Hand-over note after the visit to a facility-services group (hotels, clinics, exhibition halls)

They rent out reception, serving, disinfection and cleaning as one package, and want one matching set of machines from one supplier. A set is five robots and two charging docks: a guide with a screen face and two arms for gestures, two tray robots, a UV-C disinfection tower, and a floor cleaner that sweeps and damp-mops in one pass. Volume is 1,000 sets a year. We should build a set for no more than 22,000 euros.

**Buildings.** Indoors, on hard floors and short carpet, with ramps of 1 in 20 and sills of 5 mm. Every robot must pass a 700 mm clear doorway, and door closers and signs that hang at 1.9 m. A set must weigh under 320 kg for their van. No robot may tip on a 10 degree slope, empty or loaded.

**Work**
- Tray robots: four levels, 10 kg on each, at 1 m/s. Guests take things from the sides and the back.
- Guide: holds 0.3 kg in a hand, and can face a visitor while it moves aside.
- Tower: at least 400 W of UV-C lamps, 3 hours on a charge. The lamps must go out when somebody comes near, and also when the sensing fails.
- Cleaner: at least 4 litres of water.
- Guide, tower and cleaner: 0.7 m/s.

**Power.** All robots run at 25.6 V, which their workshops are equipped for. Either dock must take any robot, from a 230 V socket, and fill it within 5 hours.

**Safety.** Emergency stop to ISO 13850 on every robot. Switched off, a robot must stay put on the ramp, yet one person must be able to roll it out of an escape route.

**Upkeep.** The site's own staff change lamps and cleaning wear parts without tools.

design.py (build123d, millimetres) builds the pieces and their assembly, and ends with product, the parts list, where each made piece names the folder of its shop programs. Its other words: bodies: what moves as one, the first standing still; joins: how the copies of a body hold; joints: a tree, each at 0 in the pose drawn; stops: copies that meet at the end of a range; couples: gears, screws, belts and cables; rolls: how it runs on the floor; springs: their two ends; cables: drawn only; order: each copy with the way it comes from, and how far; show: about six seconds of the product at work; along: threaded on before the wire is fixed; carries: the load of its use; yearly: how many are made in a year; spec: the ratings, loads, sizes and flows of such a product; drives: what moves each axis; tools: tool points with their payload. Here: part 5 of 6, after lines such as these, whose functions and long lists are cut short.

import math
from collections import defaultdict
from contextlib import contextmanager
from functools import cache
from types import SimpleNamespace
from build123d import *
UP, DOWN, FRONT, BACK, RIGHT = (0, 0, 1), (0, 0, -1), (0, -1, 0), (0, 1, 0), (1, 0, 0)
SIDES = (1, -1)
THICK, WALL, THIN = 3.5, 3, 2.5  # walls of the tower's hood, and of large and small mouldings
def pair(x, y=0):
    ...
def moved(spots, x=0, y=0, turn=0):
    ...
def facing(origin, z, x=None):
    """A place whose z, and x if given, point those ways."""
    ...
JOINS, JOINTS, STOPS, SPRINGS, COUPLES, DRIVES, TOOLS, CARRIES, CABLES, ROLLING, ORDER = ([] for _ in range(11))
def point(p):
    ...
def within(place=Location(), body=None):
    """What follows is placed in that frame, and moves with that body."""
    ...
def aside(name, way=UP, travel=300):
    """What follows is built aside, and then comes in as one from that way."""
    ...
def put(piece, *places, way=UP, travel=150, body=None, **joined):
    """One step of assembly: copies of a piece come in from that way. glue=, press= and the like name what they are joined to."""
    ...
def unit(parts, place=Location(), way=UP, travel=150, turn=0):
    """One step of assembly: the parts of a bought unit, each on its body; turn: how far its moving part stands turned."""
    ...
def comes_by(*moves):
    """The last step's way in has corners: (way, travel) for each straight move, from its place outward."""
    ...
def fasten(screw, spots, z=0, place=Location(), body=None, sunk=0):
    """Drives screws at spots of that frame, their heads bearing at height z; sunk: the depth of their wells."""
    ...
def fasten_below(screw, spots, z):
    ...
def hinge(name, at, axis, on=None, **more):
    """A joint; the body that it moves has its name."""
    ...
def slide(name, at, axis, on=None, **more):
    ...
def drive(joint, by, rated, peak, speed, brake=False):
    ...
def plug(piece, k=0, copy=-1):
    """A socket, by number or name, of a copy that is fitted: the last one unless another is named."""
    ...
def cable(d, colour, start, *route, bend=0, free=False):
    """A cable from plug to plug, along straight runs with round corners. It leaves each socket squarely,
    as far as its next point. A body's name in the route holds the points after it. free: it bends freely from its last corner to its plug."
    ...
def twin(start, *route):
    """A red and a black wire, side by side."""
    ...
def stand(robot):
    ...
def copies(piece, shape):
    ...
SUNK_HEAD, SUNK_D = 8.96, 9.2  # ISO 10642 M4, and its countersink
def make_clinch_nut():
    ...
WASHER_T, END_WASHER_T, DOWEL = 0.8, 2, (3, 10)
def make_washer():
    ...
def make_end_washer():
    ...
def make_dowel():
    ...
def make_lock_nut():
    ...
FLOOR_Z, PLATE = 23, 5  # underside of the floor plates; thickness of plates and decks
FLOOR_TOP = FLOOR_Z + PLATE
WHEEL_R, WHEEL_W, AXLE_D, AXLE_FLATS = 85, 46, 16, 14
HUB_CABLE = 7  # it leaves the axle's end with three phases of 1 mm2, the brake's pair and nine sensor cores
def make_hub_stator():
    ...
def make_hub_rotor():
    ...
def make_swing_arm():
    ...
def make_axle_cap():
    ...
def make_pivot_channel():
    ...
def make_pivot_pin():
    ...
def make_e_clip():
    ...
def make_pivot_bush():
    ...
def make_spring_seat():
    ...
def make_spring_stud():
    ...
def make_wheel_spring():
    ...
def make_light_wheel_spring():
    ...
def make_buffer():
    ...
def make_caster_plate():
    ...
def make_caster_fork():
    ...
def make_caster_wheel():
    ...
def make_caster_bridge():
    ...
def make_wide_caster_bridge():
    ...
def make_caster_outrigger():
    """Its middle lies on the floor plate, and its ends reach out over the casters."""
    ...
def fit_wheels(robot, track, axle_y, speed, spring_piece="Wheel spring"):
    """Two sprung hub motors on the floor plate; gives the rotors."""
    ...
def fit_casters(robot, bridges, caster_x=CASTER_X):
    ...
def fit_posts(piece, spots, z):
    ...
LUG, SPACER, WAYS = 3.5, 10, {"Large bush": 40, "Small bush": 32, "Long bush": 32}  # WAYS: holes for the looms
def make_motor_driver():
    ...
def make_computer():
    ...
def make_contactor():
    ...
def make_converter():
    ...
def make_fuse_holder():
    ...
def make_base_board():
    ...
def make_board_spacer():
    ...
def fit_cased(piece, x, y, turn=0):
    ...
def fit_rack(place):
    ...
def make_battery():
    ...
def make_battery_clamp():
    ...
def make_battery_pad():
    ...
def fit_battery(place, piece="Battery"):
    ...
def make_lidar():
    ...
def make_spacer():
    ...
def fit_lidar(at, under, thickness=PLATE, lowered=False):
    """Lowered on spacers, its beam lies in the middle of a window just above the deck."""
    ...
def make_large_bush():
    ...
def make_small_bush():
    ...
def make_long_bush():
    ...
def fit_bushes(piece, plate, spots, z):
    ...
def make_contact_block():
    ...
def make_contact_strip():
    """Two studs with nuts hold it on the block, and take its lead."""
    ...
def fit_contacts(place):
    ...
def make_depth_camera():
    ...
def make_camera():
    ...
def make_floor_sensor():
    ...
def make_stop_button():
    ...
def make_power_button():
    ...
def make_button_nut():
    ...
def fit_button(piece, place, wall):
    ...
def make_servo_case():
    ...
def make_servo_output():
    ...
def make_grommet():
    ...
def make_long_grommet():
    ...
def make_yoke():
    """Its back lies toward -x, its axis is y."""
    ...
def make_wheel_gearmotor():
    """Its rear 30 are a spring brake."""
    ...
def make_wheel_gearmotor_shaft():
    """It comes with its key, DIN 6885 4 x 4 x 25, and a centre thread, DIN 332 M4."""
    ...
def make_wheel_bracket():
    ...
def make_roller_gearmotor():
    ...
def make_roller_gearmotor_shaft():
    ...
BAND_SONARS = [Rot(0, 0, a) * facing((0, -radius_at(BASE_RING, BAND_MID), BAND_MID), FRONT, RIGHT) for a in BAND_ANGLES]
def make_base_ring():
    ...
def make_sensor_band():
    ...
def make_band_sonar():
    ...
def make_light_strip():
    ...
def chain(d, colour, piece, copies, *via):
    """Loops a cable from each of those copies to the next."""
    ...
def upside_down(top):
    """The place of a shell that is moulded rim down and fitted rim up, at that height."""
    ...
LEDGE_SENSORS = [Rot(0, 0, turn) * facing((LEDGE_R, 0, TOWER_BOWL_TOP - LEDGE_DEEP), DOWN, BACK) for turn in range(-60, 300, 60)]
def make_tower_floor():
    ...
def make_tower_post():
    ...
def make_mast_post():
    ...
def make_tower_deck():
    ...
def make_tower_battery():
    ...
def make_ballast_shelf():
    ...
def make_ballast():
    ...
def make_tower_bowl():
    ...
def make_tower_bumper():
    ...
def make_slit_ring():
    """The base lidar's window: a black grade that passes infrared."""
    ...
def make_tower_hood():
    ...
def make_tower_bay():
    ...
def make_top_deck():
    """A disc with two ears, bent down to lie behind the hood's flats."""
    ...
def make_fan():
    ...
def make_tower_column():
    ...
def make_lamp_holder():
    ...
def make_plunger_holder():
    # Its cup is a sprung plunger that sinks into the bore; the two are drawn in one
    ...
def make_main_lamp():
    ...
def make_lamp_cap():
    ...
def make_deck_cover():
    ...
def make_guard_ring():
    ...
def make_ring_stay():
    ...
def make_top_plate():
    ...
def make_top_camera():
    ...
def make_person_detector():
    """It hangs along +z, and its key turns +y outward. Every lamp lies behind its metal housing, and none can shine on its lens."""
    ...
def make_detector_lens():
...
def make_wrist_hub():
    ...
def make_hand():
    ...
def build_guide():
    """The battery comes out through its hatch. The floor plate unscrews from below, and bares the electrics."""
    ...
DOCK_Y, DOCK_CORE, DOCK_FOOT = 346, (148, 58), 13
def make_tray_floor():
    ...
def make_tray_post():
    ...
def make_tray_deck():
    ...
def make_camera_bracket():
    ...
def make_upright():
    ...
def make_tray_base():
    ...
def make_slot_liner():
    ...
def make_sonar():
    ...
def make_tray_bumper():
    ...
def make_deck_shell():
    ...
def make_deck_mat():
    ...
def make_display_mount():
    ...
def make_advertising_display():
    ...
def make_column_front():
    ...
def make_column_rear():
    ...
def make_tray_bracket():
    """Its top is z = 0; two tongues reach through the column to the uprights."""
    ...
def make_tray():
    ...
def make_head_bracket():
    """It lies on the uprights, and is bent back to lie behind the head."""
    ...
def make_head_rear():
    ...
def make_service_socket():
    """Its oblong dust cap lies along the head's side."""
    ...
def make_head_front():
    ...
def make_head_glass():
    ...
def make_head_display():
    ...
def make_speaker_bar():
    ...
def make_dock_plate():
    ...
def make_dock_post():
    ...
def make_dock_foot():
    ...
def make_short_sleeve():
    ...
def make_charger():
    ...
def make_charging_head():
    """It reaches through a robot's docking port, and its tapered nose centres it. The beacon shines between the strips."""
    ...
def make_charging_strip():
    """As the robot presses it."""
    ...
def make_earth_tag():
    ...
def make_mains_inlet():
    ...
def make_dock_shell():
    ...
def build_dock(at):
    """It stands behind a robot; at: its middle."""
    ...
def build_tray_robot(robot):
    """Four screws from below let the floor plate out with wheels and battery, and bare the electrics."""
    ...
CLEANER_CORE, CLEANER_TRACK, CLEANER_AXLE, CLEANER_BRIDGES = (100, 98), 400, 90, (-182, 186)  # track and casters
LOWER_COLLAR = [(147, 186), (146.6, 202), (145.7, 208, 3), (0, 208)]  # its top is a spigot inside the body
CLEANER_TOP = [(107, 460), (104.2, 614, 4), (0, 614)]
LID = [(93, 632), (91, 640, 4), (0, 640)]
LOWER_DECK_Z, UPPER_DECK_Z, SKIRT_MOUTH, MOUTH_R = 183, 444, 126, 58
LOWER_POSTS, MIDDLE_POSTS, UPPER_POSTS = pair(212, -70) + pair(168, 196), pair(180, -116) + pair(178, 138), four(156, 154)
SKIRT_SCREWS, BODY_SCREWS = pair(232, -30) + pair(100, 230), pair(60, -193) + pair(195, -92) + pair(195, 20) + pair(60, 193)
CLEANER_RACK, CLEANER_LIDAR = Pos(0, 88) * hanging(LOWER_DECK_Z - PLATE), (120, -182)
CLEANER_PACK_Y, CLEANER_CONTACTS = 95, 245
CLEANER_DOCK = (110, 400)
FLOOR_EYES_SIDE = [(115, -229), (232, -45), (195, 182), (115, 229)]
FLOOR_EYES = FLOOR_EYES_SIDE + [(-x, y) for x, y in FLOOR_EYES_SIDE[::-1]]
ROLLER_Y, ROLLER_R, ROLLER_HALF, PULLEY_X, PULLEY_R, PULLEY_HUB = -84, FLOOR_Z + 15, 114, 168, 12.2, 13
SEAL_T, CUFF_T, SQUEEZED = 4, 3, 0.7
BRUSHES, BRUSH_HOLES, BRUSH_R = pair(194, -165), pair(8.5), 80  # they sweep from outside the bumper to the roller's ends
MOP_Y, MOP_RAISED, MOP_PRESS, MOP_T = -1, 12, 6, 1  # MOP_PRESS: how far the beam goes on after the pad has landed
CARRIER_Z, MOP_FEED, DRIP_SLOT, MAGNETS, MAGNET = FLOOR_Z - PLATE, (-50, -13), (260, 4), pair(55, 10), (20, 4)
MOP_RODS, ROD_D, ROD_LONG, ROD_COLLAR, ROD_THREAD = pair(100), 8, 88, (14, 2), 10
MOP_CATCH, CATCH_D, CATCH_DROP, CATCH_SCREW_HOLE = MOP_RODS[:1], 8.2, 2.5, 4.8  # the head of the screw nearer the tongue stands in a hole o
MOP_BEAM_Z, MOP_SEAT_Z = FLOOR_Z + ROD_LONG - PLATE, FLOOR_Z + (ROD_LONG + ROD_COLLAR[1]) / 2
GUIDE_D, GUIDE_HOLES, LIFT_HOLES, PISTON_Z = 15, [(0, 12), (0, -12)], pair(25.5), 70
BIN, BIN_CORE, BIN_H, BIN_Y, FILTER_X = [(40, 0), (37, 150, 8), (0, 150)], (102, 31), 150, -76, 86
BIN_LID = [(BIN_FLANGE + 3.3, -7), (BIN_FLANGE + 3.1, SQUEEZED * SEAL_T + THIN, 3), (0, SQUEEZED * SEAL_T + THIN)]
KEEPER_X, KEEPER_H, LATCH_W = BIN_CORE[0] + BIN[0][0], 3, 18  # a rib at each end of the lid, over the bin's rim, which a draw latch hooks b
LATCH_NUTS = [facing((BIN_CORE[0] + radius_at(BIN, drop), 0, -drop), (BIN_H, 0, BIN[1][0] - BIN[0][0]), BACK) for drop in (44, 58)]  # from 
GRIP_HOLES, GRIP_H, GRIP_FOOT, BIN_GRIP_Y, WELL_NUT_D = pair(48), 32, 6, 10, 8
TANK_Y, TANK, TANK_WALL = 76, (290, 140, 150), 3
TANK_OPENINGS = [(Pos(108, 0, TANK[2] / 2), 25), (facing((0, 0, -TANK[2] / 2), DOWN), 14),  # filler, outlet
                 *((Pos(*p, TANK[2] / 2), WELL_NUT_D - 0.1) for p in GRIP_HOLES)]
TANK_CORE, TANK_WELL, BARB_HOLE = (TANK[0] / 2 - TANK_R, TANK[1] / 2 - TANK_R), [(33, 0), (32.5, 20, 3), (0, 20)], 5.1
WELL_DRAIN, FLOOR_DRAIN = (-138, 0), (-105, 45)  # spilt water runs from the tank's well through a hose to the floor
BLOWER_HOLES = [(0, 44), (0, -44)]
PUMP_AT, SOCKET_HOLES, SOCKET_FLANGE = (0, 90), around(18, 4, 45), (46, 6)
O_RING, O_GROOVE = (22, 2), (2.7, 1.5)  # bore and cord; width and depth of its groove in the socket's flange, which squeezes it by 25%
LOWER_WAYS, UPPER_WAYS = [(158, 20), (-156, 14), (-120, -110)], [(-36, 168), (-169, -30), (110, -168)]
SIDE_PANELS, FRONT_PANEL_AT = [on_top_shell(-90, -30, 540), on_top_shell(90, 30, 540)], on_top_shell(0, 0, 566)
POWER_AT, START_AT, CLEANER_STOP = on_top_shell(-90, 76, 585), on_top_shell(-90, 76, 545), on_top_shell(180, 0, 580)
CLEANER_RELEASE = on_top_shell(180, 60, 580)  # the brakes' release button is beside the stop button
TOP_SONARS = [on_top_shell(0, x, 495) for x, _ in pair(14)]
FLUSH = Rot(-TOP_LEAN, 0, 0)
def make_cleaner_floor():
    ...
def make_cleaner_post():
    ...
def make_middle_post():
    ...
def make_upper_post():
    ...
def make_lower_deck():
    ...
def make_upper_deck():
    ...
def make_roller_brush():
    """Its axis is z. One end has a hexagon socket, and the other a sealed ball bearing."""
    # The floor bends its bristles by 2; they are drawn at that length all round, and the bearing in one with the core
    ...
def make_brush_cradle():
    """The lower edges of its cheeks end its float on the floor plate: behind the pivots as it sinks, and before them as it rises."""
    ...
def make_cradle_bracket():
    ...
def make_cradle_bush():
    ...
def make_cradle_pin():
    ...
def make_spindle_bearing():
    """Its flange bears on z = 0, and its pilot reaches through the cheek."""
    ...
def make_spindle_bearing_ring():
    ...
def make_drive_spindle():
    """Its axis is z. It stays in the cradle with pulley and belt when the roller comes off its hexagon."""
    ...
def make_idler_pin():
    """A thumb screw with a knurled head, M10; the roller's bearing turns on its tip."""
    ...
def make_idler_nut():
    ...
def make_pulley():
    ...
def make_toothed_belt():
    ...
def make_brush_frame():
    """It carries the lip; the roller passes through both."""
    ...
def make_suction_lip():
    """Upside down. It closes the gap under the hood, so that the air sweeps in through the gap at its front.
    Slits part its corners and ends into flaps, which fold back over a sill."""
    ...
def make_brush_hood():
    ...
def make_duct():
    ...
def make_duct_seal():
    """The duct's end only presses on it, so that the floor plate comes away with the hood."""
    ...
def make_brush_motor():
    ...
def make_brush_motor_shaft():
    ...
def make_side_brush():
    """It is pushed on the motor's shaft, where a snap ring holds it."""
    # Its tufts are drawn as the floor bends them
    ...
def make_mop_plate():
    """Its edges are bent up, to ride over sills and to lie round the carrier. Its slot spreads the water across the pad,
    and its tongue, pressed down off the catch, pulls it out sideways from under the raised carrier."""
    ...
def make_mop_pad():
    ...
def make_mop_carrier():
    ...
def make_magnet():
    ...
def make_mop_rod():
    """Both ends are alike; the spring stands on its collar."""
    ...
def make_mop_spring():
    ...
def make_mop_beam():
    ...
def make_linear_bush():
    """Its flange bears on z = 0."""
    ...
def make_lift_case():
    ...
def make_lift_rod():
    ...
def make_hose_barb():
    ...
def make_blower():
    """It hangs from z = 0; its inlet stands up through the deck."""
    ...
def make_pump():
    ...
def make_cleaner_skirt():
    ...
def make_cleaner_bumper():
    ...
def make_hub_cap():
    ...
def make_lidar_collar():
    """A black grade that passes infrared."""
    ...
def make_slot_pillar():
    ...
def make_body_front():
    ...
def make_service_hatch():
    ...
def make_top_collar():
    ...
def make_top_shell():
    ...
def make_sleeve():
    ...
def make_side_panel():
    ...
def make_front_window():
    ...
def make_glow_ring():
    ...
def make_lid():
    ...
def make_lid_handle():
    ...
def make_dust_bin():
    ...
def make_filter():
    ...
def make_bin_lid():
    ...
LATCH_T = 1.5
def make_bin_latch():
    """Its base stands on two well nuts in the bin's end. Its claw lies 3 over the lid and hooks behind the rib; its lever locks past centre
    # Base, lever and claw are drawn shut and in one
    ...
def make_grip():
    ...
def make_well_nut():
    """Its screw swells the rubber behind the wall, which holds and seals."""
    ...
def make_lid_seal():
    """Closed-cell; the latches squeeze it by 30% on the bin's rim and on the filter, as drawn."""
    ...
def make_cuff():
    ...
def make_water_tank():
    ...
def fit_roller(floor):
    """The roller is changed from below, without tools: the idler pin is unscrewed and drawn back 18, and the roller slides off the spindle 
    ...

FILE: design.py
def fit_mop(floor):
    lift = slide("cleaner mop lift", (0, 0, MOP_BEAM_Z), UP, range=[-MOP_RAISED - MOP_PRESS, 0])
    mop = slide("cleaner mop float", (*MOP_RODS[0], MOP_BEAM_Z), UP, on=lift, range=[0, MOP_RAISED], after={lift: -MOP_RAISED})
    actuator = unit({"Lift case": "frame", "Lift rod": lift})
    fasten("Button screw M4x8", LIFT_HOLES, FLOOR_TOP + LUG)
    drive(lift, actuator, 150, 200, 15, brake=True)
    for at in MOP_RODS:
        put("Linear bush", Pos(*at, FLOOR_TOP), travel=30)
        fasten("Button screw M3x8", moved(GUIDE_HOLES, *at), FLOOR_TOP + 5)
    with within(body=mop):
        put("Mop rod", *(Pos(*p, FLOOR_Z) for p in MOP_RODS), travel=40)
        with aside("mop carrier", DOWN, 40):
            carrier = put("Mop carrier")
            magnets = put("Magnet", *(Pos(*p, CARRIER_Z) for p in MAGNETS), travel=20, glue=carrier)
            put("Hose barb", Pos(*MOP_FEED, FLOOR_Z), travel=20, glue=carrier)
        fasten_below("Button screw M4x12", MOP_CATCH, CARRIER_Z)
        fasten_below("Sunk screw M4x12", MOP_RODS[1:], CARRIER_Z + (SUNK_D - SUNK_HEAD) / 2)
        springs = put("Mop spring", *(Pos(*p, MOP_SEAT_Z) for p in MOP_RODS), travel=50)
        beam = put("Mop beam", travel=20, body=lift)
        fasten("Button screw M4x10", [(0, 0)], MOP_BEAM_Z + PLATE, body=lift)
        washers = put("End washer", *(Pos(*p, MOP_BEAM_Z + PLATE) for p in MOP_RODS), travel=20)
        fasten("Button screw M4x10", MOP_RODS, MOP_BEAM_Z + PLATE + END_WASHER_T)
        with aside("mop"):
            plate = put("Mop plate")
            put("Mop pad", way=DOWN, glue=plate)  # it peels off hook-and-loop tape
        comes_by((DOWN, CATCH_DROP), (RIGHT, 430))
    JOINS.extend([plate, magnet, "magnet"] for magnet in magnets)
    SPRINGS.extend({"copy": spring, "from": [mop, point((*at, MOP_SEAT_Z))], "to": [lift, point((*at, MOP_BEAM_Z))]} for spring, at in zip(springs, MOP_RODS))
    STOPS.extend([*({"joint": lift, "at": end, "between": actuator} for end in (-MOP_RAISED - MOP_PRESS, 0)),
                  {"joint": mop, "at": 0, "between": [washers[0], beam]}, {"joint": mop, "at": MOP_RAISED, "between": [carrier, floor]}])


def fit_grip(wall):
    put("Well nut", *(Pos(*p) for p in GRIP_HOLES), travel=20, press=wall)
    put("Grip", Pos(0, 0, 1), travel=20)
    fasten("Button screw M4x20", GRIP_HOLES, 1 + GRIP_FOOT, sunk=GRIP_H)


def build_cleaner():
    """Bin and tank lift out by their grips under the lid, the raised mop pulls out sideways, and the roller drops out below. With the top shell off,
    the battery comes out through the hatch. The floor plate unscrews from below with the roller's whole drive, and bares the electrics."""
    floor = put("Cleaner floor")
    fit_casters("cleaner", CLEANER_BRIDGES)
    for s, (wheel, rotor) in zip(SIDES, fit_wheels("cleaner", CLEANER_TRACK, CLEANER_AXLE, 800, "Light wheel spring")):
        put("Hub cap", facing((s * (CLEANER_TRACK + WHEEL_W) / 2, CLEANER_AXLE, WHEEL_R), (s, 0, 0)), way=(s, 0, 0), travel=30, body=wheel, glue=rotor)
    fit_contacts(Pos(0, CLEANER_CONTACTS, FLOOR_TOP))
    with within(Pos(0, 0, FLOOR_TOP)):
        fit_cased("Pump", *PUMP_AT)
        put("Hose barb", Pos(*FLOOR_DRAIN), travel=20, glue=floor)
    put("Floor sensor", *(facing((*p, FLOOR_Z), DOWN, (1 if p[1] < FLOOR_EYES_SIDE[-1][1] else -1, 0, 0)) for p in FLOOR_EYES), way=DOWN, travel=20, glue=floor)
    fit_roller(floor)
    fit_posts("Cleaner post", LOWER_POSTS, FLOOR_TOP)
    for at, side, turn in zip(BRUSHES, ("left", "right"), (0, 180)):
        with within(Pos(*at) * Rot(0, 0, turn)):
            joint = hinge(f"cleaner {side} brush", (0, 0, FLOOR_TOP), UP)
            motor = unit({"Brush motor": "frame", "Brush motor shaft": joint}, Pos(0, 0, FLOOR_TOP))
            fasten_below("Button screw M3x10", BRUSH_HOLES, FLOOR_Z)
            put("Side brush", way=DOWN, travel=30, body=joint, snap=motor[1])
            drive(joint, motor, 0.2, 0.5, 900)
    with within(Pos(0, MOP_Y)):
        fit_mop(floor)
    with aside("lower deck"):
        fit_bushes("Large bush", put("Lower deck"), LOWER_WAYS, LOWER_DECK_Z)
        fit_posts("Middle post", MIDDLE_POSTS, LOWER_DECK_Z)
        fit_rack(CLEANER_RACK)
        fit_lidar(CLEANER_LIDAR, LOWER_DECK_Z - PLATE, lowered=True)
    fasten("Button screw M6x16", LOWER_POSTS, LOWER_DECK_Z)
    fit_battery(Pos(0, CLEANER_PACK_Y, LOWER_DECK_Z))
    skirt = put("Cleaner skirt", travel=460)
    fasten("Button screw M4x8", SKIRT_SCREWS, LOWER_DECK_Z + WALL)
    put("Cleaner bumper", way=FRONT, travel=300, glue=skirt)
    collar = put("Lidar collar", travel=300, glue=skirt)
    put("Slot pillar", facing((0, -CLEANER_CORE[1] - LOWER_COLLAR[0][0], 194), FRONT, RIGHT), way=FRONT, travel=20, glue=collar)
    with aside("upper deck", travel=400):
        deck = put("Upper deck")
        duct = put("Duct", Pos(0, ROLLER_Y), way=DOWN, travel=40, glue=deck)
        with aside("tank well", travel=40), within(Pos(0, TANK_Y, UPPER_DECK_Z)):
            basin = put("Tank well", upside_down(TANK_WELL[-1][1]), glue=deck)  # sealed all round the coupling's hole
            put("Hose barb", facing((*WELL_DRAIN, 0), DOWN), way=DOWN, travel=20, glue=basin)
        fit_bushes("Small bush", deck, UPPER_WAYS, UPPER_DECK_Z)
        with within(Pos(0, TANK_Y, UPPER_DECK_Z - PLATE)):
            with aside("tank socket", DOWN, 20):
                put("Tank socket")
                put("O-ring", Pos(0, 0, -O_GROOVE[1] / 2), travel=10)
            fasten_below("Button screw M3x10", SOCKET_HOLES, -SOCKET_FLANGE[1])
        fit_posts("Upper post", UPPER_POSTS, UPPER_DECK_Z)
        blower = put("Blower", Pos(FILTER_X, ROLLER_Y, UPPER_DECK_Z - PLATE), way=DOWN)
        fasten_below("Button screw M4x8", moved(BLOWER_HOLES, FILTER_X, ROLLER_Y), UPPER_DECK_Z - PLATE - LUG)
    fasten("Button screw M6x16", MIDDLE_POSTS, UPPER_DECK_Z)
    for x, spigot in ((0, duct), (FILTER_X, blower)):
        put("Cuff", Pos(x, ROLLER_Y, UPPER_DECK_Z), travel=30, glue=spigot)
    put("Body front", travel=450)
    put("Service hatch", travel=450)
    fasten("Button screw M4x8", BODY_SCREWS, UPPER_DECK_Z + WALL)
    with aside("top shell"):
        top = put("Top shell")
        put("Top collar", way=DOWN, glue=top)
        for place in SIDE_PANELS:
            with within(place):
                put("Side panel", FLUSH, travel=20, glue=top)
        with within(FRONT_PANEL_AT):
            put("Depth camera", FLUSH * Pos(0, 0, -WALL), way=DOWN, travel=30, glue=put("Front window", FLUSH, travel=20, glue=top))
        for piece, place in (("Power button", POWER_AT), ("Start button", START_AT), ("Stop button", CLEANER_STOP), ("Release button", CLEANER_RELEASE)):
            fit_button(piece, place * FLUSH, WALL)
        for place in TOP_SONARS:
            with within(place * FLUSH):
                put("White sonar", travel=20, glue=top)
        chain(2.5, "grey", "White sonar", range(len(TOP_SONARS)))
    put("Sleeve", *(Pos(*p, CLEANER_TOP[-1][1] - WALL) for p in UPPER_POSTS), travel=20)
    fasten("Button screw M6x16", UPPER_POSTS, CLEANER_TOP[-1][1])
    put("Light strip", Pos(0, -CLEANER_CORE[1] - 88, CLEANER_TOP[-1][1]), glue=top)
    glow = put("Glow ring", glue=top)
    with aside("dust bin"), within(Pos(0, BIN_Y, UPPER_DECK_Z)):
        dust_bin = put("Dust bin", upside_down(BIN_H), rests=deck)
        put("Filter", Pos(FILTER_X, ROLLER_Y - BIN_Y))
        with aside("bin lid", travel=20), within(Pos(0, 0, BIN_H)):
            bin_lid = put("Bin lid")
            put("Lid seal", Pos(0, 0, (SQUEEZED - 1) * SEAL_T), way=DOWN, travel=20, glue=bin_lid)
            with within(Pos(0, BIN_GRIP_Y, BIN_LID[-1][1])):
                fit_grip(bin_lid)
        for turn in (0, 180):
            with within(Pos(0, 0, BIN_H) * Rot(0, 0, turn)):
                put("Well nut", *LATCH_NUTS, way=tuple(LATCH_NUTS[0].z_axis.direction), travel=20, press=dust_bin)
                put("Bin latch")
                comes_by(((0.05, 0, 1), KEEPER_H), (RIGHT, 20))
                for place in LATCH_NUTS:
                    fasten("Button screw M4x14", [(0, 0)], 1 + LATCH_T, place)
    with aside("water tank"), within(Pos(0, TANK_Y, UPPER_DECK_Z + THIN + TANK[2] / 2)):
        tank = put("Water tank", rests=basin)
        with within(Pos(0, 0, TANK[2] / 2)):
            fit_grip(tank)
        put("Tank plug", TANK_OPENINGS[0][0], press=tank)
        put("Tank valve", Pos(0, 0, -TANK[2] / 2), way=DOWN, press=tank)
    with aside("lid"):
        put("Lid", rests=glow)
        put("Lid handle", Pos(0, 125, LID[-1][1]))
        fasten_below("Button screw M4x8", pair(80, 125), LID[-1][1] - WALL)

# ================================================================ the looms
# Plugs are keyed and latch. The ties that bind each loom to the posts, spine or uprights beside it are left out
def wire_tower():
    twin(plug("Power button"), (0, 207, 171), (-132, 207, 171), (-132, 159, 171), (-132, 159, 423), (0, 159, 423), plug("Tower battery", "switch"))
    cable(5, "red", plug("Tower battery", "plus"), (15, 159, 417), (-72, 159, 417), (-72, 159, 222), (-126, 159, 222), (-126, 159, 171), (-126, 18, 171), (-93, 18, 171), plug("Fuse holder", "battery plus"))
    cable(5, "black", plug("Tower battery", "minus"), (5, 150, 417), (5, 150, 384), (-30, 167, 384), (-120, 167, 384), (-122, 148, 355), (-134, 150, 325), (-134, 150, 160), (-134, 70, 160), (-96, 70, 160), (-96, 14, 160), plug("Fuse holder", "battery minus"))
    twin(plug("Tower battery", "reserve"), (10, 143, 422), (10, 143, 460), (62, 185, 513), plug("Release button", 1))
    twin(plug("Release button", 0), (71, 181, 513), (114, 147, 470), (114, 147, 160), (114, 48, 160), (57, 48, 160), plug("Motor driver", "brake release"))
    cable(5, "red", plug("Contact strip", 0), (9, 189, 48), (9, 189, 84), (9, 147, 84), (120, 147, 84), (120, 147, 350), (120, 180, 350), (-5, 180, 350), (-5, 180, 400), (-5, 150, 417), plug("Tower battery", "charge plus"))
    cable(5, "black", plug("Contact strip", 1, -2), (-9, 171, 36), (-9, 171, 81), (-114, 175, 81), (-114, 143, 81), (-114, 143, 230), (-118, 143, 265), (-118, 143, 300), (-118, 175, 300), (-15, 175, 300), (-15, 175, 394), (-15, 150, 417), plug("Tower battery", "charge minus"))
    cable(HUB_CABLE, "black", plug("Motor driver", "motor 1"), (57, 129, 85), (57, 24, 85), plug("Hub stator", 0, -2))
    cable(HUB_CABLE, "black", plug("Motor driver", "motor 2"), (-57, 129, 85), (-57, 24, 85), plug("Hub stator"))
    cable(5, "red", plug("Fuse holder", "lamps"), (-81, 18, 171), (-81, 150, 171), (-120, 150, 171), (-120, 150, 284), (-120, 184, 284), (-30, 214, 284), (15, 192, 284), plug("Contactor", "in"))
    cable(5, "red", plug("Contactor", "out"), (0, 192, 489), (15, 69, 489), (78, 69, 489), (78, -78, 489), plug("Ballast", 0, 0))
    cable(5, "black", plug("Fuse holder", "lamps minus"), (-72, 14, 165), (-72, -18, 165), (-72, -54, 150), (40, -54, 150), (80, -54, 165), (114, -54, 165), (114, -147, 165), (114, -147, 489), (78, -147, 489), (78, -105, 489), plug("Ballast", 6, 0))
    twin(plug("Base board", "lamps"), (-21, -84, 177), (-126, -84, 177), (-126, 147, 177), (-126, 147, 267), (-126, 168, 267), (15, 168, 267), plug("Contactor", "coil"))
    twin(plug("Base board", "out 2"), (-69, -120, 192), (-69, -153, 192), (-111, -153, 192), (-111, -153, 222), (-111, -132, 222), (66, -132, 222), (66, -132, 645), (66, -18, 645), plug("Fan"))
    twin(plug("Base board", "stop"), (-69, -48, 180), (-69, 138, 180), (-120, 138, 180), (-120, 138, 504), (-120, 159, 504), (0, 159, 504), plug("Stop button"))
    cable(3, "grey", plug("Base board", "sonar"), (-30, -120, 150), (210, -120, 150), (210, -96, 150), (210, -96, 171), plug("Band sonar"))
    twin(plug("Base board", "bumper"), (-42, -120, 87), (-42, 225, 87), (0, 225, 87), plug("Tower bumper"))
    cable(3, "grey", plug("Base board", "switch"), (-54, -120, 189), (-54, -150, 189), (-117, -150, 189), (-117, -150, 222), (-117, -129, 222), (-9, -129, 222), (-9, -129, 480), (-9, 33, 480), (-9, 33, 1602), (111, 33, 1602), (111, -105, 1602), plug("Person detector"))
    cable(3, "black", plug("Computer", 0), (18, -117, 153), (120, -117, 153), (120, -138, 153), (120, -138, 495), (120, 36, 495), (-9, 36, 495), (-9, 36, 1599), (45, 36, 1599), (45, 0, 1599), plug("Lidar"))
    cable(3, "black", plug("Computer", 1), (18, -99, 159), (123, -99, 159), (123, -138, 159), (123, -138, 651), (72, -138, 651), (72, 42, 651), (0, 42, 651), (0, 42, 1551), (0, -3, 1551), (0, -3, 1572), plug("Camera"))
    cable(3, "black", plug("Computer", 2), (18, -81, 159), (126, -81, 159), (126, -138, 159), (126, -138, 498), (126, 39, 498), (3, 39, 498), (3, 39, 1569), (-21, 39, 1569), (-21, -135, 1569), (0, -135, 1569), plug("Top camera"))
    cable(3, "black", plug("Computer", 5), (18, -27, 144), (18, -144, 144), (120, -144, 144), (120, -144, 549), (120, -171, 549), (0, -171, 549), (0, -150, 549), (0, -150, 594), plug("Depth camera"))
    cable(3, "black", plug("Computer", 6), (105, -117, 147), (0, -117, 147), (0, -117, 54), plug("Camera", 0, -2))
    cable(3, "white", plug("Ballast", 4, 0), (-48, -78, 501), (108, -78, 501), (108, 39, 501), plug("Plunger holder", 1, 0))
    cable(3, "white", plug("Ballast", 4, 1), (-48, -33, 486), (-69, -33, 486), (-69, 102, 486), (-45, 102, 486), plug("Plunger holder", 1, 2))
    cable(3, "white", plug("Ballast", 4, 2), (-48, 12, 483), (-108, 12, 483), (-108, -51, 483), plug("Plunger holder", 1, 4))
    cable(3, "white", plug("Ballast", 4, 3), (-48, 60, 489), (45, 60, 489), (45, -114, 489), plug("Plunger holder", 1, 6))
    cable(3, "white", plug("Ballast", 10, 0), (-48, -105, 522), (-6, -105, 522), (-6, -105, 615), (-6, 30, 615), (-6, 30, 1581), (108, 30, 1581), (108, 51, 1581), plug("Lamp holder", 1, -8))
    cable(3, "white", plug("Ballast", 10, 1), (-48, -60, 612), (-6, -60, 612), (-6, 45, 612), (-6, 45, 1554), (15, 45, 1554), (15, 24, 1554), (15, 24, 1578), (15, 93, 1578), (-45, 93, 1578), (-45, 114, 1578), plug("Lamp holder", 1, -6))
    cable(3, "white", plug("Ballast", 10, 2), (-48, -12, 606), (0, -12, 606), (0, 45, 606), (0, 45, 1548), (21, 45, 1548), (21, -18, 1548), (21, -18, 1578), (-108, -18, 1578), (-108, -39, 1578), plug("Lamp holder", 1, -4))
    cable(3, "white", plug("Ballast", 10, 3), (-48, 33, 483), (-48, 54, 483), (-48, 54, 651), (-48, 30, 651), (-9, 30, 651), (-9, 30, 1545), (-9, -33, 1545), (15, -33, 1545), (15, -33, 1578), (45, -33, 1578), (45, -102, 1578), plug("Lamp holder", 1, -2))
    cable(3, "black", plug("Motor driver", "outlet 1"), (36, 129, 171), (36, 153, 171), (126, 153, 171), (126, 153, 606), (126, 0, 606), plug("Large servo case", "-x", -2))
    cable(3, "black", plug("Motor driver", "outlet 4"), (-36, 129, 171), (-36, 156, 171), (-36, 156, 186), (-111, 156, 186), (-111, 150, 240), (-111, 150, 606), (-111, 0, 606), plug("Large servo case", "-x", -1))
    cable(3, "black", plug("Computer", 7), (105, -99, 147), (105, -171, 147), (105, -171, 201), plug("Lidar", 0, -2))
    cable(3, "black", plug("Computer", 8), (105, -81, 141), (21, -81, 141), (21, 81, 141), (21, 81, 48), plug("Contact block"))
    cable(3, "black", plug("Computer", 9), (105, -63, 159), (129, -63, 159), (129, -138, 159), (129, -138, 564), (129, 27, 564), (-3, 27, 564), (-3, 27, 1581), (-3, 0, 1581), (60, 0, 1581), plug("Aerial", 0, 0))
    cable(3, "black", plug("Computer", 10), (105, -45, 162), (132, -45, 162), (132, -138, 162), (132, -138, 561), (132, 15, 561), (3, 15, 561), (3, 36, 561), (3, 36, 1578), (3, 0, 1578), (-60, 0, 1578), plug("Aerial", 0, 1))
    cable(3, "black", plug("Computer", 11), (105, -27, 165), (126, -27, 165), (126, 150, 165), (126, 150, 597), (126, 33, 597), (6, 33, 597), (6, 33, 1569), (51, 33, 1569), (51, -3, 1569), (51, -3, 1593), plug("Air probe"))
    first = -len(LEDGE_SENSORS)
    cable(2.5, "grey", plug("Band sonar", 1, -len(BAND_SONARS)), (-204, -93, 171), (-204, -93, 84), (30, -110, 84), (30, -215, 68), plug("Floor sensor", 1, first - 1))
    cable(2.5, "grey", plug("Floor sensor", 0, first - 1), (36, -221, 66), (70, -225, 95), (122, -216, 95), plug("Floor sensor", 1, first))
    for k, place in enumerate(LEDGE_SENSORS[:-1], first):
        x, y, _ = (Rot(0, 0, 30) * place).position
        chain(2.5, "grey", "Floor sensor", (k, k + 1), (0, 0, 95), (x, y, 95), (0, 0, 95))


def wire_guide():
    twin(plug("Power button"), (0, 200, 159), (152, 70, 159), (152, 70, 309), (152, 96, 309), plug("Battery", "switch"))
    cable(5, "red", plug("Battery", "plus"), (150, 81, 303), (150, 48, 303), (150, 48, 159), (150, 81, 159), (-93, 81, 159), (-93, 18, 159), plug("Fuse holder", "battery plus"))
    cable(5, "black", plug("Battery", "minus"), (159, 90, 303), (159, 54, 303), (159, 54, 131), (159, 14, 131), (-96, 14, 131), plug("Fuse holder", "battery minus"))
    cable(4, "red", plug("Contact strip", 0), (9, 60, 48), (9, 60, 120), (159, 60, 120), (159, 60, 276), (132, 60, 276), (132, 102, 276), (132, 102, 303), plug("Battery", "charge plus"))
    cable(4, "black", plug("Contact strip", 1, -2), (-9, 66, 36), (-9, 66, 141), (159, 66, 141), (159, 66, 270), (132, 66, 270), (132, 111, 270), (132, 111, 303), plug("Battery", "charge minus"))
    twin(plug("Battery", "reserve"), (130, 86, 309), (130, 86, 590), (-24, -6, 590), (-24, -6, 868), (-36, 138, 868), (-36, 138, 961), plug("Release button", 1))
    twin(plug("Release button", 0), (-44, 136, 961), (-44, 136, 860), (-30, -14, 860), (-30, -14, 600), (145, 72, 600), (145, 72, 147), (57, 48, 147), plug("Motor driver", "brake release"))
    cable(5, "black", plug("Motor driver", "motor 3"), (12, 48, 126), (0, -4, 126), (0, -4, 76), plug("Wheel gearmotor", 0, -3))
    cable(5, "black", plug("Motor driver", "motor 1"), (57, 129, 120), (3.5, 2, 120), (3.5, 2, 76), plug("Wheel gearmotor", 0, -2))
    cable(5, "black", plug("Motor driver", "motor 2"), (-57, 129, 120), (-3.5, 2, 120), (-3.5, 2, 76), plug("Wheel gearmotor", 0, -1))
    cable(4, "black", plug("Motor driver", "outlet 1"), (36, 129, 153), (36, 54, 153), (141, 54, 153), (141, 54, 663), (141, 3, 663), (12, 3, 663), (12, 3, 830), (12, 14, 860), (12, 14, 975), (168, 14, 975), (168, -36, 975), plug("Large servo case", "-z0", 0))
    cable(4, "black", plug("Motor driver", "outlet 4"), (-36, 129, 153), (-36, 60, 153), (-138, 60, 153), (-138, 60, 663), (-138, 3, 663), (-12, 3, 663), (-12, 3, 830), (-12, 14, 860), (-12, 14, 975), (-168, 14, 975), (-168, -36, 975), plug("Large servo case", "-z0", 1))
    cable(4, "black", plug("Motor driver", "outlet 3"), (-12, 129, 153), (-12, 54, 153), (-141, 54, 153), (-141, 54, 654), (-141, -66, 654), (0, -66, 654), (0, -66, 885), (0, -96, 885), plug("Small servo case", "-x", 0))
    twin(plug("Base board", "stop"), (-69, -48, 162), (-147, -48, 162), (-147, -48, 660), (-147, -3, 660), (0, -3, 660), (0, -3, 865), (0, 135, 865), (0, 135, 960), plug("Stop button"))
    twin(plug("Computer", 8), (105, -81, 141), (156, -54, 141), (156, -54, 570), (24, -6, 620), (24, -6, 850), (60, 90, 870), plug("Speaker", 0, 1))
    cable(3, "grey", plug("Base board", "sonar"), (-30, -120, 138), (210, -120, 138), (210, -96, 138), (210, -96, 159), plug("Band sonar"))
    cable(3, "black", plug("Computer", 0), (18, -117, 153), (18, -183, 153), (45, -183, 153), (45, -183, 177), plug("Lidar"))
    cable(3, "black", plug("Computer", 1), (18, -99, 141), (-12, -99, 141), (-12, -99, 162), (-12, -213, 162), (-12, -213, 57), plug("Camera", 0, -2))
    cable(3, "black", plug("Computer", 2), (18, -81, 153), (18, -60, 153), (138, -60, 153), (138, -60, 567), (138, -132, 567), (0, -132, 567), plug("Depth camera"))
    cable(3, "black", plug("Computer", 5), (18, -27, 141), (18, -66, 141), (141, -66, 141), (141, -66, 561), (0, -69, 561), (0, -69, 790), (38, -130, 790), (38, -203, 840), plug("Chin camera"))
    cable(3, "black", plug("Computer", 6), (105, -117, 153), (147, -117, 153), (147, -63, 153), (147, -63, 570), (9, -63, 570), (9, -63, 837), (30, -63, 837), (30, -63, 862), (30, -192, 862), (30, -200, 915), (0, -200, 916), plug("Camera"))
    cable(3, "black", plug("Computer", 7), (105, -99, 147), (105, -57, 147), (141, -57, 147), (141, -57, 579), (21, -57, 579), (21, -57, 885), (42, -57, 885), (42, -81, 885), (42, -81, 1077), (0, -81, 1077), (0, -102, 1077), plug("Face display"))
    cable(3, "black", plug("Computer", 9), (105, -63, 120), (66, -63, 120), (66, -213, 120), (66, -213, 57), (12, -213, 57), plug("Camera", 0, -3))
    cable(3, "black", plug("Computer", 10), (105, -45, 114), (105, 96, 114), (105, 96, 48), (21, 96, 48), plug("Contact block"))


def wire_tray_robot():
    twin(plug("Power button"), (-170, 104, 133), (-125, 133, 134), (124, 133, 134), (124, 60, 134), plug("Tray battery", "switch"))
    cable(5, "red", plug("Tray battery", "plus"), (130, 45, 128), (130, 45, 162), (130, -16, 162), (-107, -16, 162), (-107, 24, 162), plug("Fuse holder", "battery plus"))
    cable(5, "black", plug("Tray battery", "minus"), (130, 55, 128), (130, 55, 162), (85, 14, 162), (-96, 14, 162), plug("Fuse holder", "battery minus"))
    cable(4, "red", plug("Contact strip", 0), (9, 141, 48), (9, 141, 162), (9, 71, 162), (130, 65, 162), (130, 65, 128), plug("Tray battery", "charge plus"))
    cable(4, "black", plug("Contact strip", 1, -2), (-9, 134, 36), (-9, 134, 128), (130, 134, 128), (130, 75, 128), plug("Tray battery", "charge minus"))
    cable(HUB_CABLE, "black", plug("Motor driver", "motor 1"), (57, 129, 176), (152, 129, 176), (152, -110, 176), (110, -110, 85), (110, 0, 85), plug("Hub stator", 0, -2))
    cable(HUB_CABLE, "black", plug("Motor driver", "motor 2"), (-57, 129, 176), (-152, 129, 176), (-152, -110, 176), (-110, -110, 85), (-110, 0, 85), plug("Hub stator"))
    twin(plug("Tray battery", "reserve"), (124, 50, 133), (124, 50, 153), (124, -20, 153), (124, -167, 133), (-85, -167, 133), (-85, -167, 975), (-3, -165, 975), (-3, -165, 1020), (-11, -166, 1036), (-10.5, -176, 1056), (-10.5, -176, 1112),
         (-56, -139, 1167), plug("Release button", 1))
    twin(plug("Release button", 0), (-64, -139, 1167), (-22, -180, 1112), (-12, -186, 1104), (10.5, -186, 1104), (10.5, -177, 1088), (10.5, -177, 1060), (11, -169, 1040), (4, -166, 1020), (4, -166, 990),
         (90, -166, 990), (90, -166, 179), (52, -130, 179), (52, 20, 179), (57, 48, 179), plug("Motor driver", "brake release"))
    twin(plug("Base board", "stop"), (-69, -48, 192), (-96, -48, 192), (-96, -177, 192), (-75, -177, 192), (-75, -177, 330), (0, -177, 330), (0, -177, 1125), (0, -150, 1125), (-21, -150, 1125), (-21, -150, 1176), (0, -150, 1176), plug("Stop button"))
    cable(3, "grey", plug("Base board", "sonar"), (-30, -120, 204), (-30, -207, 204), (126, -207, 204), plug("Sonar"))
    twin(plug("Base board", "bumper"), (-42, -120, 54), (-42, -243, 54), (-99, -243, 54), plug("Tray bumper"))
    twin(plug("Base board", "out 1"), (-81, -48, 201), (-81, -237, 201), (-81, -237, 117), (75, -237, 117), plug("Light strip"))
    cable(3, "black", plug("Computer", 0), (18, -117, 183), (45, -117, 183), (45, -183, 183), (45, -183, 219), plug("Lidar"))
    cable(3, "black", plug("Computer", 1), (18, -99, 180), (42, -99, 180), (42, -213, 180), (42, -213, 204), (0, -213, 204), plug("Depth camera"))
    cable(3, "black", plug("Computer", 2), (18, -81, 186), (72, -81, 186), (72, -171, 186), (72, -171, 981), (0, -171, 981), (0, -189, 1002), plug("Camera"))
    cable(3, "black", plug("Computer", 5), (18, -27, 186), (78, -27, 186), (78, -174, 186), (78, -174, 999), (6, -174, 999), (6, -174, 1080), (6, -201, 1080), (27, -201, 1080), (27, -201, 1110), (0, -201, 1110), plug("Head display"))
    cable(3, "black", plug("Computer", 6), (105, -117, 186), (84, -117, 186), (84, -171, 186), (84, -171, 999), (84, -192, 999), (-6, -192, 999), (-6, -171, 999), (-6, -171, 1074), (-6, -240, 1074), (21, -240, 1074), (21, -240, 1050), (0, -240, 1050), plug("Speaker bar"))
    cable(3, "black", plug("Computer", 7), (105, -99, 183), (81, -99, 183), (81, -180, 183), (81, -180, 714), (60, -180, 714), (60, -159, 714), (9, -159, 714), plug("Advertising display"))
    twin(plug("Converter", 1), (0, 0, 192), (0, -165, 192), (-75, -165, 192), (-75, -165, 714), (-9, -165, 714), plug("Advertising display", 1))
    cable(3, "black", plug("Computer", 8), (105, -81, 168), (105, 141, 168), (105, 141, 48), (21, 141, 48), plug("Contact block"))
    cable(3, "black", plug("Computer", 9), (105, -63, 183), (75, -63, 183), (75, -177, 183), (75, -177, 996), (3, -177, 996), (3, -177, 1143), (3, -138, 1143), (129, -138, 1143), (129, -159, 1143), plug("Service socket"))


def wire_cleaner():
    """The three clear ones are water hoses: to the mop, from the tank, and the well's drain."""
    cable(6, "clear", plug("Pump", 9), (33, 105, 96), (-51, 105, 96), (-51, 105, 57), (-51, -15, 57), plug("Hose barb", 0, 1))
    cable(6, "clear", plug("Tank socket"), (0, 75, 354), (150, 75, 354), (150, 30, 354), (150, 30, 117), (33, 30, 117), (33, 75, 117), plug("Pump", 4))
    cable(6, "clear", plug("Hose barb", 0, 2), (-138, 75, 372), (-186, 75, 372), (-186, 6, 372), (-147, 6, 372), (-147, 6, 162), (-105, 6, 162), (-105, 45, 162), plug("Hose barb", 0, 0))
    cable(5, "red", plug("Battery", "plus"), (156, 81, 282), (156, 33, 282), (156, 33, 138), (156, 72, 138), (-108, 72, 138), (-108, 114, 138), plug("Fuse holder", "battery plus"))
    cable(5, "black", plug("Battery", "minus"), (162, 90, 282), (162, 24, 282), (162, 24, 124), (120, 24, 124), (120, 102, 124), (60, 102, 106), (-96, 102, 106), plug("Fuse holder", "battery minus"))
    twin(plug("Battery", "reserve"), (135, 85, 288), (135, 85, 420), (135, 174, 420), (-36, 174, 420), (-36, 174, 580), (-56, 174, 580), plug("Release button", 0))
    twin(plug("Release button", 1), (-64, 170, 580), (-64, 170, 550), (-42, 166, 530), (-42, 166, 412), (135, 166, 412), (160, 14, 412), (160, 14, 129), (57, 14, 129), (57, 135, 129), plug("Motor driver", "brake release"))
    cable(4, "red", plug("Contact strip", 0), (9, 219, 48), (9, 219, 111), (9, 27, 111), (168, 27, 111), (168, 27, 282), (168, 99, 282), plug("Battery", "charge plus"))
    cable(4, "black", plug("Contact strip", 1, -2), (-9, 219, 36), (-9, 219, 87), (-9, 33, 87), (162, 33, 87), (162, 33, 255), (162, 111, 255), (162, 111, 282), plug("Battery", "charge minus"))
    cable(HUB_CABLE, "black", plug("Motor driver", "motor 1"), (57, 216, 114), (105, 90, 85), plug("Hub stator", 0, -2))
    cable(HUB_CABLE, "black", plug("Motor driver", "motor 2"), (-57, 216, 114), (-105, 90, 85), plug("Hub stator"))
    cable(4, "black", plug("Motor driver", "motor 3"), (12, 135, 129), (12, 30, 129), (39, 30, 129), (39, -90, 129), "cleaner roller float", (39, -150, 101), (39, -174, 101), plug("Roller gearmotor"))
    cable(4, "black", plug("Motor driver", "outlet 1"), (36, 216, 111), (144, 216, 111), (144, 216, 174), (144, 18, 174), (144, 18, 201), (144, -75, 201), (87, -75, 201), plug("Blower"))
    cable(3, "blue", plug("Motor driver", "blower speed"), (-57, 135, 132), (-57, -114, 132), (-108, -114, 132), (-108, -114, 204), (87, -114, 204), (87, -93, 204), plug("Blower", 1))
    cable(3, "black", plug("Motor driver", "outlet 2"), (12, 216, 102), (12, 63, 102), (33, 63, 102), (33, 63, 54), (0, 63, 54), plug("Lift case"))
    twin(plug("Base board", "out 1"), (-81, 39, 148), (-88, 15, 148), (-88, -132, 148), (195, -132, 148), (195, -165, 148), plug("Brush motor", 0, -2))
    twin(plug("Base board", "out 2"), (-69, -33, 142), (-69, -138, 142), (-195, -138, 142), (-195, -165, 142), plug("Brush motor"))
    twin(plug("Base board", "out 3"), (-81, -33, 126), (-81, 75, 126), (-33, 75, 126), plug("Pump", 0))
    twin(plug("Base board", "out 4"), (-96, -33, 159), (-117, -33, 159), (-117, -96, 159), (-117, -96, 432), (-117, -162, 432), (105, -162, 432), (105, -162, 453), (105, -186, 453), (105, -186, 615), plug("Light strip"))
    twin(plug("Base board", "stop"), (-69, 39, 156), (-69, 12, 156), (-144, 12, 156), (-144, 12, 432), (-30, 12, 432), (-30, 162, 432), (-30, 162, 579), (0, 162, 579), plug("Stop button"))
    twin(plug("Base board", "switch"), (-54, -33, 156), (-54, 3, 156), (-165, 3, 156), (-165, 3, 366), (-165, -39, 366), (-165, -39, 543), (-165, -75, 543), plug("Start button"))
    twin(plug("Base board", "bumper"), (-42, -33, 108), (-42, -240, 108), (0, -240, 108), (0, -240, 30), plug("Cleaner bumper"))
    twin(plug("Battery", "switch"), (129, 96, 288), (129, 96, 432), (129, -33, 432), (-177, -33, 432), (-177, -33, 585), (-177, -75, 585), plug("Power button"))
    last = -len(FLOOR_EYES)  # the sensors' bus runs round the floor plate, over the wheels, and then up to the sonars
    side = [[(115, -229, 60), (160, -224, 60), (205, -195, 60), (232, -135, 60), (232, -45, 60)], [(232, -45, 165), (232, 150, 165), (195, 182, 165)], [(195, 182, 60), (178, 212, 60), (115, 229, 60)]]
    cable(2.5, "grey", plug("Base board", "sonar"), (-30, -33, 114), (-30, -229, 114), (112, -229, 114), plug("Floor sensor", 1, last))
    for k, via in enumerate([*side, [(0, 229, 85)], *([(-x, y, z) for x, y, z in run[::-1]] for run in side[::-1])], last):
        chain(2.5, "grey", "Floor sensor", (k, k + 1), *via)
    cable(2.5, "grey", plug("Floor sensor", 0), (-112, -229, 156), (-180, -180, 156), (-180, 6, 156), (-168, 6, 170), (-168, 6, 366), (-168, -39, 366), (-168, -39, 495), (-168, -168, 495), (-9, -168, 495), plug("White sonar"))
    cable(3, "black", plug("Computer", 0), (18, -30, 126), (165, -30, 126), (165, -30, 156), (165, -183, 156), plug("Lidar"))
    cable(3, "black", plug("Computer", 1), (18, -12, 117), (18, 9, 117), (150, 9, 117), (150, 9, 432), (150, -165, 432), (102, -165, 432), (102, -165, 564), (0, -165, 564), plug("Depth camera"))
    cable(3, "black", plug("Computer", 2), (18, 6, 120), (18, 120, 120), (-3, 120, 120), (-3, 120, 48), (21, 120, 48), plug("Contact block"))


# ================================================================ the lineup
with within(stand("guide")), aside("guide", travel=1700):
    build_guide()
    wire_guide()
with within(stand("tray 1")), aside("tray 1", travel=1700):
    build_tray_robot("tray 1")
    wire_tray_robot()
with within(stand("tray 2")), aside("tray 2", travel=1700):
    build_tray_robot("tray 2")
    wire_tray_robot()
with within(stand("tower")), aside("tower", travel=1700):
    build_tower()
    wire_tower()
with within(stand("cleaner")), aside("cleaner", travel=1700):
    build_cleaner()
    wire_cleaner()
for robot, dock_at in (("tray 2", (0, DOCK_Y)), ("cleaner", CLEANER_DOCK)):
    with within(stand(robot)), aside(f"{robot} dock", BACK, 100):
        build_dock(dock_at)

if __name__ == "__main__":
    assembly = Compound(children=[
        *copies("Clinch nut", make_clinch_nut()),  # Clinch nut
        *copies("Washer", make_washer()),  # Washer
        *copies("End washer", make_end_washer()),  # End washer
        *copies("Dowel", make_dowel()),  # Dowel
        *copies("Lock nut", make_lock_nut()),  # Lock nut
        *copies("Hub stator", make_hub_stator()),  # Hub stator
        *copies("Hub rotor", make_hub_rotor()),  # Hub rotor
        *copies("Swing arm", make_swing_arm()),  # Swing arm
        *copies("Axle cap", make_axle_cap()),  # Axle cap
        *copies("Pivot channel", make_pivot_channel()),  # Pivot channel
        *copies("Pivot pin", make_pivot_pin()),  # Pivot pin
        *copies("E-clip", make_e_clip()),  # E-clip
        *copies("Pivot bush", make_pivot_bush()),  # Pivot bush
        *copies("Spring seat", make_spring_seat()),  # Spring seat
        *copies("Spring stud", make_spring_stud()),  # Spring stud
        *copies("Wheel spring", make_wheel_spring()),  # Wheel spring
        *copies("Light wheel spring", make_light_wheel_spring()),  # Light wheel spring
        *copies("Buffer", make_buffer()),  # Buffer
        *copies("Caster plate", make_caster_plate()),  # Caster plate
        *copies("Caster fork", make_caster_fork()),  # Caster fork
        *copies("Caster wheel", make_caster_wheel()),  # Caster wheel
        *copies("Caster bridge", make_caster_bridge()),  # Caster bridge
        *copies("Wide caster bridge", make_wide_caster_bridge()),  # Wide caster bridge
        *copies("Caster outrigger", make_caster_outrigger()),  # Caster outrigger
        *copies("Motor driver", make_motor_driver()),  # Motor driver
        *copies("Computer", make_computer()),  # Computer
        *copies("Contactor", make_contactor()),  # Contactor
        *copies("Converter", make_converter()),  # Converter
        *copies("Fuse holder", make_fuse_holder()),  # Fuse holder
        *copies("Base board", make_base_board()),  # Base board
        *copies("Board spacer", make_board_spacer()),  # Board spacer
        *copies("Battery", make_battery()),  # Battery
        *copies("Tray battery", make_battery()),  # Tray battery
        *copies("Battery clamp", make_battery_clamp()),  # Battery clamp
        *copies("Battery pad", make_battery_pad()),  # Battery pad
        *copies("Lidar", make_lidar()),  # Lidar
        *copies("Spacer", make_spacer()),  # Spacer
        *copies("Large bush", make_large_bush()),  # Large bush
        *copies("Small bush", make_small_bush()),  # Small bush
        *copies("Long bush", make_long_bush()),  # Long bush
        *copies("Contact block", make_contact_block()),  # Contact block
        *copies("Contact strip", make_contact_strip()),  # Contact strip
        *copies("Depth camera", make_depth_camera()),  # Depth camera
        *copies("Camera", make_camera()),  # Camera
        *copies("Stop button", make_stop_button()),  # Stop button
        *copies("Release button", make_power_button()),  # Release button
        *copies("Power button", make_power_button()),  # Power button
        *copies("Start button", make_power_button()),  # Start button
        *copies("Button nut", make_button_nut()),  # Button nut
        *copies("Large servo case", make_servo_case()),  # Large servo case
        *copies("Small servo case", make_servo_case()),  # Small servo case
        *copies("Large servo output", make_servo_output()),  # Large servo output
        *copies("Small servo output", make_servo_output()),  # Small servo output
        *copies("Grommet", make_grommet()),  # Grommet
        *copies("Long grommet", make_long_grommet()),  # Long grommet
        *copies("Yoke", make_yoke()),  # Yoke
        *copies("Wheel gearmotor", make_wheel_gearmotor()),  # Wheel gearmotor
        *copies("Wheel gearmotor shaft", make_wheel_gearmotor_shaft()),  # Wheel gearmotor shaft
        *copies("Wheel bracket", make_wheel_bracket()),  # Wheel bracket
        *copies("Roller gearmotor", make_roller_gearmotor()),  # Roller gearmotor
        *copies("Roller gearmotor shaft", make_roller_gearmotor_shaft()),  # Roller gearmotor shaft
        *copies("Base ring", make_base_ring()),  # Base ring
        *copies("Sensor band", make_sensor_band()),  # Sensor band
        *copies("Band sonar", make_band_sonar()),  # Band sonar
        *copies("Light strip", make_light_strip()),  # Light strip
        *copies("Tower floor", make_tower_floor()),  # Tower floor
        *copies("Tower post", make_tower_post()),  # Tower post
        *copies("Mast post", make_mast_post()),  # Mast post
        *copies("Tower deck", make_tower_deck()),  # Tower deck
        *copies("Tower battery", make_tower_battery()),  # Tower battery
        *copies("Ballast shelf", make_ballast_shelf()),  # Ballast shelf
        *copies("Ballast", make_ballast()),  # Ballast
        *copies("Small ballast", make_ballast()),  # Small ballast
        *copies("Tower bowl", make_tower_bowl()),  # Tower bowl
        *copies("Tower bumper", make_tower_bumper()),  # Tower bumper
        *copies("Floor sensor", make_floor_sensor()),  # Floor sensor
        *copies("Slit ring", make_slit_ring()),  # Slit ring
        *copies("Tower hood", make_tower_hood()),  # Tower hood
        *copies("Tower bay", make_tower_bay()),  # Tower bay
        *copies("Top deck", make_top_deck()),  # Top deck
        *copies("Fan", make_fan()),  # Fan
        *copies("Tower column", make_tower_column()),  # Tower column
        *copies("Lamp holder", make_lamp_holder()),  # Lamp holder
        *copies("Plunger holder", make_plunger_holder()),  # Plunger holder
        *copies("Main lamp", make_main_lamp()),  # Main lamp
        *copies("Lamp cap", make_lamp_cap()),  # Lamp cap
        *copies("Deck cover", make_deck_cover()),  # Deck cover
        *copies("Guard ring", make_guard_ring()),  # Guard ring
        *copies("Ring stay", make_ring_stay()),  # Ring stay
        *copies("Top plate", make_top_plate()),  # Top plate
        *copies("Top camera", make_top_camera()),  # Top camera
        *copies("Person detector", make_person_detector()),  # Person detector
        *copies("Detector lens", make_detector_lens()),  # Detector lens
        *copies("Aerial", make_aerial()),  # Aerial
        *copies("Air probe", make_air_probe()),  # Air probe
        *copies("Tower cap", make_tower_cap()),  # Tower cap
        *copies("Side cover", make_side_cover()),  # Side cover
        *copies("Lamp window", make_lamp_window()),  # Lamp window
        *copies("Wing bracket", make_wing_bracket()),  # Wing bracket
        *copies("Reflector", make_reflector()),  # Reflector
        *copies("Small lamp holder", make_small_lamp_holder()),  # Small lamp holder
        *copies("Base lamp", make_base_lamp()),  # Base lamp
        *copies("Guide floor", make_guide_floor()),  # Guide floor
        *copies("Guide post", make_guide_post()),  # Guide post
        *copies("Omni wheel", make_omni_wheel()),  # Omni wheel
        *copies("Guide bowl", make_guide_bowl()),  # Guide bowl
        *copies("Guide deck", make_guide_deck()),  # Guide deck
        *copies("Spine", make_spine()),  # Spine
        *copies("Skirt bracket", make_skirt_bracket()),  # Skirt bracket
        *copies("Lidar window", make_lidar_window()),  # Lidar window
        *copies("Skirt", make_skirt()),  # Skirt
        *copies("Battery hatch", make_battery_hatch()),  # Battery hatch
        *copies("Hatch bracket", make_hatch_bracket()),  # Hatch bracket
        *copies("Guide bay", make_guide_bay()),  # Guide bay
        *copies("Belt", make_belt()),  # Belt
        *copies("Waist", make_waist()),  # Waist
        *copies("Globe front", make_globe_front()),  # Globe front
        *copies("Face bezel", make_face_bezel()),  # Face bezel
        *copies("Globe rear", make_globe_rear()),  # Globe rear
        *copies("Speaker", make_speaker()),  # Speaker
        *copies("Chin camera", make_chin_camera()),  # Chin camera
        *copies("Crown", make_crown()),  # Crown
        *copies("Crossbeam", make_crossbeam()),  # Crossbeam
        *copies("Neck bracket", make_neck_bracket()),  # Neck bracket
        *copies("Head plate", make_head_plate()),  # Head plate
        *copies("Face display", make_face_display()),  # Face display
        *copies("Head shell", make_head_shell()),  # Head shell
        *copies("Face panel", make_face_panel()),  # Face panel
        *copies("Shoulder ring", make_shoulder_ring()),  # Shoulder ring
        *copies("Shoulder cap", make_shoulder_cap()),  # Shoulder cap
        *copies("Saddle", make_saddle()),  # Saddle
        *copies("Upper arm plate", make_upper_arm_plate()),  # Upper arm plate
        *copies("Forearm plate", make_forearm_plate()),  # Forearm plate
        *copies("Joint cover", make_joint_cover()),  # Joint cover
        *copies("Upper arm cover", make_upper_arm_cover()),  # Upper arm cover
        *copies("Forearm cover", make_forearm_cover()),  # Forearm cover
        *copies("Wrist hub", make_wrist_hub()),  # Wrist hub
        *copies("Hand", make_hand()),  # Hand
        *copies("Tray floor", make_tray_floor()),  # Tray floor
        *copies("Tray post", make_tray_post()),  # Tray post
        *copies("Tray deck", make_tray_deck()),  # Tray deck
        *copies("Camera bracket", make_camera_bracket()),  # Camera bracket
        *copies("Upright", make_upright()),  # Upright
        *copies("Tray base", make_tray_base()),  # Tray base
        *copies("Slot liner", make_slot_liner()),  # Slot liner
        *copies("Sonar", make_sonar()),  # Sonar
        *copies("White sonar", make_sonar()),  # White sonar
        *copies("Tray bumper", make_tray_bumper()),  # Tray bumper
        *copies("Deck shell", make_deck_shell()),  # Deck shell
        *copies("Deck mat", make_deck_mat()),  # Deck mat
        *copies("Display mount", make_display_mount()),  # Display mount
        *copies("Advertising display", make_advertising_display()),  # Advertising display
        *copies("Column front", make_column_front()),  # Column front
        *copies("Column rear", make_column_rear()),  # Column rear
        *copies("Tray bracket", make_tray_bracket()),  # Tray bracket
        *copies("Tray", make_tray()),  # Tray
        *copies("Head bracket", make_head_bracket()),  # Head bracket
        *copies("Head rear", make_head_rear()),  # Head rear
        *copies("Head front", make_head_front()),  # Head front
        *copies("Head glass", make_head_glass()),  # Head glass
        *copies("Head display", make_head_display()),  # Head display
        *copies("Speaker bar", make_speaker_bar()),  # Speaker bar
        *copies("Service socket", make_service_socket()),  # Service socket
        *copies("Dock plate", make_dock_plate()),  # Dock plate
        *copies("Dock post", make_dock_post()),  # Dock post
        *copies("Dock foot", make_dock_foot()),  # Dock foot
        *copies("Short sleeve", make_short_sleeve()),  # Short sleeve
        *copies("Charger", make_charger()),  # Charger
        *copies("Charging head", make_charging_head()),  # Charging head
        *copies("Charging strip", make_charging_strip()),  # Charging strip
        *copies("Earth tag", make_earth_tag()),  # Earth tag
        *copies("Mains inlet", make_mains_inlet()),  # Mains inlet
        *copies("Dock shell", make_dock_shell()),  # Dock shell
        *copies("Cleaner floor", make_cleaner_floor()),  # Cleaner floor
        *copies("Cleaner post", make_cleaner_post()),  # Cleaner post
        *copies("Middle post", make_middle_post()),  # Middle post
        *copies("Upper post", make_upper_post()),  # Upper post
        *copies("Lower deck", make_lower_deck()),  # Lower deck
        *copies("Upper deck", make_upper_deck()),  # Upper deck
        *copies("Roller brush", make_roller_brush()),  # Roller brush
        *copies("Brush cradle", make_brush_cradle()),  # Brush cradle
        *copies("Cradle bracket", make_cradle_bracket()),  # Cradle bracket
        *copies("Cradle bush", make_cradle_bush()),  # Cradle bush
        *copies("Cradle pin", make_cradle_pin()),  # Cradle pin
        *copies("Spindle bearing", make_spindle_bearing()),  # Spindle bearing
        *copies("Spindle bearing ring", make_spindle_bearing_ring()),  # Spindle bearing ring
        *copies("Drive spindle", make_drive_spindle()),  # Drive spindle
        *copies("Idler pin", make_idler_pin()),  # Idler pin
        *copies("Idler nut", make_idler_nut()),  # Idler nut
        *copies("Pulley", make_pulley()),  # Pulley
        *copies("Toothed belt", make_toothed_belt()),  # Toothed belt
        *copies("Brush frame", make_brush_frame()),  # Brush frame
        *copies("Suction lip", make_suction_lip()),  # Suction lip
        *copies("Brush hood", make_brush_hood()),  # Brush hood
        *copies("Duct", make_duct()),  # Duct
        *copies("Brush motor", make_brush_motor()),  # Brush motor
        *copies("Brush motor shaft", make_brush_motor_shaft()),  # Brush motor shaft
        *copies("Side brush", make_side_brush()),  # Side brush
        *copies("Mop plate", make_mop_plate()),  # Mop plate
        *copies("Mop carrier", make_mop_carrier()),  # Mop carrier
        *copies("Mop rod", make_mop_rod()),  # Mop rod
        *copies("Mop spring", make_mop_spring()),  # Mop spring
        *copies("Mop beam", make_mop_beam()),  # Mop beam
        *copies("Mop pad", make_mop_pad()),  # Mop pad
        *copies("Magnet", make_magnet()),  # Magnet
        *copies("Linear bush", make_linear_bush()),  # Linear bush
        *copies("Lift case", make_lift_case()),  # Lift case

        *copies("Lift rod", make_lift_rod()),  # Lift rod
        *copies("Hose barb", make_hose_barb()),  # Hose barb
        *copies("Blower", make_blower()),  # Blower
        *copies("Pump", make_pump()),  # Pump
        *copies("Cleaner skirt", make_cleaner_skirt()),  # Cleaner skirt
        *copies("Cleaner bumper", make_cleaner_bumper()),  # Cleaner bumper
        *copies("Hub cap", make_hub_cap()),  # Hub cap
        *copies("Lidar collar", make_lidar_collar()),  # Lidar collar
        *copies("Slot pillar", make_slot_pillar()),  # Slot pillar
        *copies("Body front", make_body_front()),  # Body front
        *copies("Service hatch", make_service_hatch()),  # Service hatch
        *copies("Top collar", make_top_collar()),  # Top collar
        *copies("Top shell", make_top_shell()),  # Top shell
        *copies("Sleeve", make_sleeve()),  # Sleeve
        *copies("Side panel", make_side_panel()),  # Side panel
        *copies("Front window", make_front_window()),  # Front window
        *copies("Glow ring", make_glow_ring()),  # Glow ring
        *copies("Lid", make_lid()),  # Lid
        *copies("Lid handle", make_lid_handle()),  # Lid handle
        *copies("Grip", make_grip()),  # Grip
        *copies("Well nut", make_well_nut()),  # Well nut
        *copies("Dust bin", make_dust_bin()),  # Dust bin
        *copies("Filter", make_filter()),  # Filter
        *copies("Bin lid", make_bin_lid()),  # Bin lid
        *copies("Bin latch", make_bin_latch()),  # Bin latch
        *copies("Lid seal", make_lid_seal()),  # Lid seal
        *copies("Cuff", make_cuff()),  # Cuff
        *copies("Duct seal", make_duct_seal()),  # Duct seal
        *copies("Water tank", make_water_tank()),  # Water tank
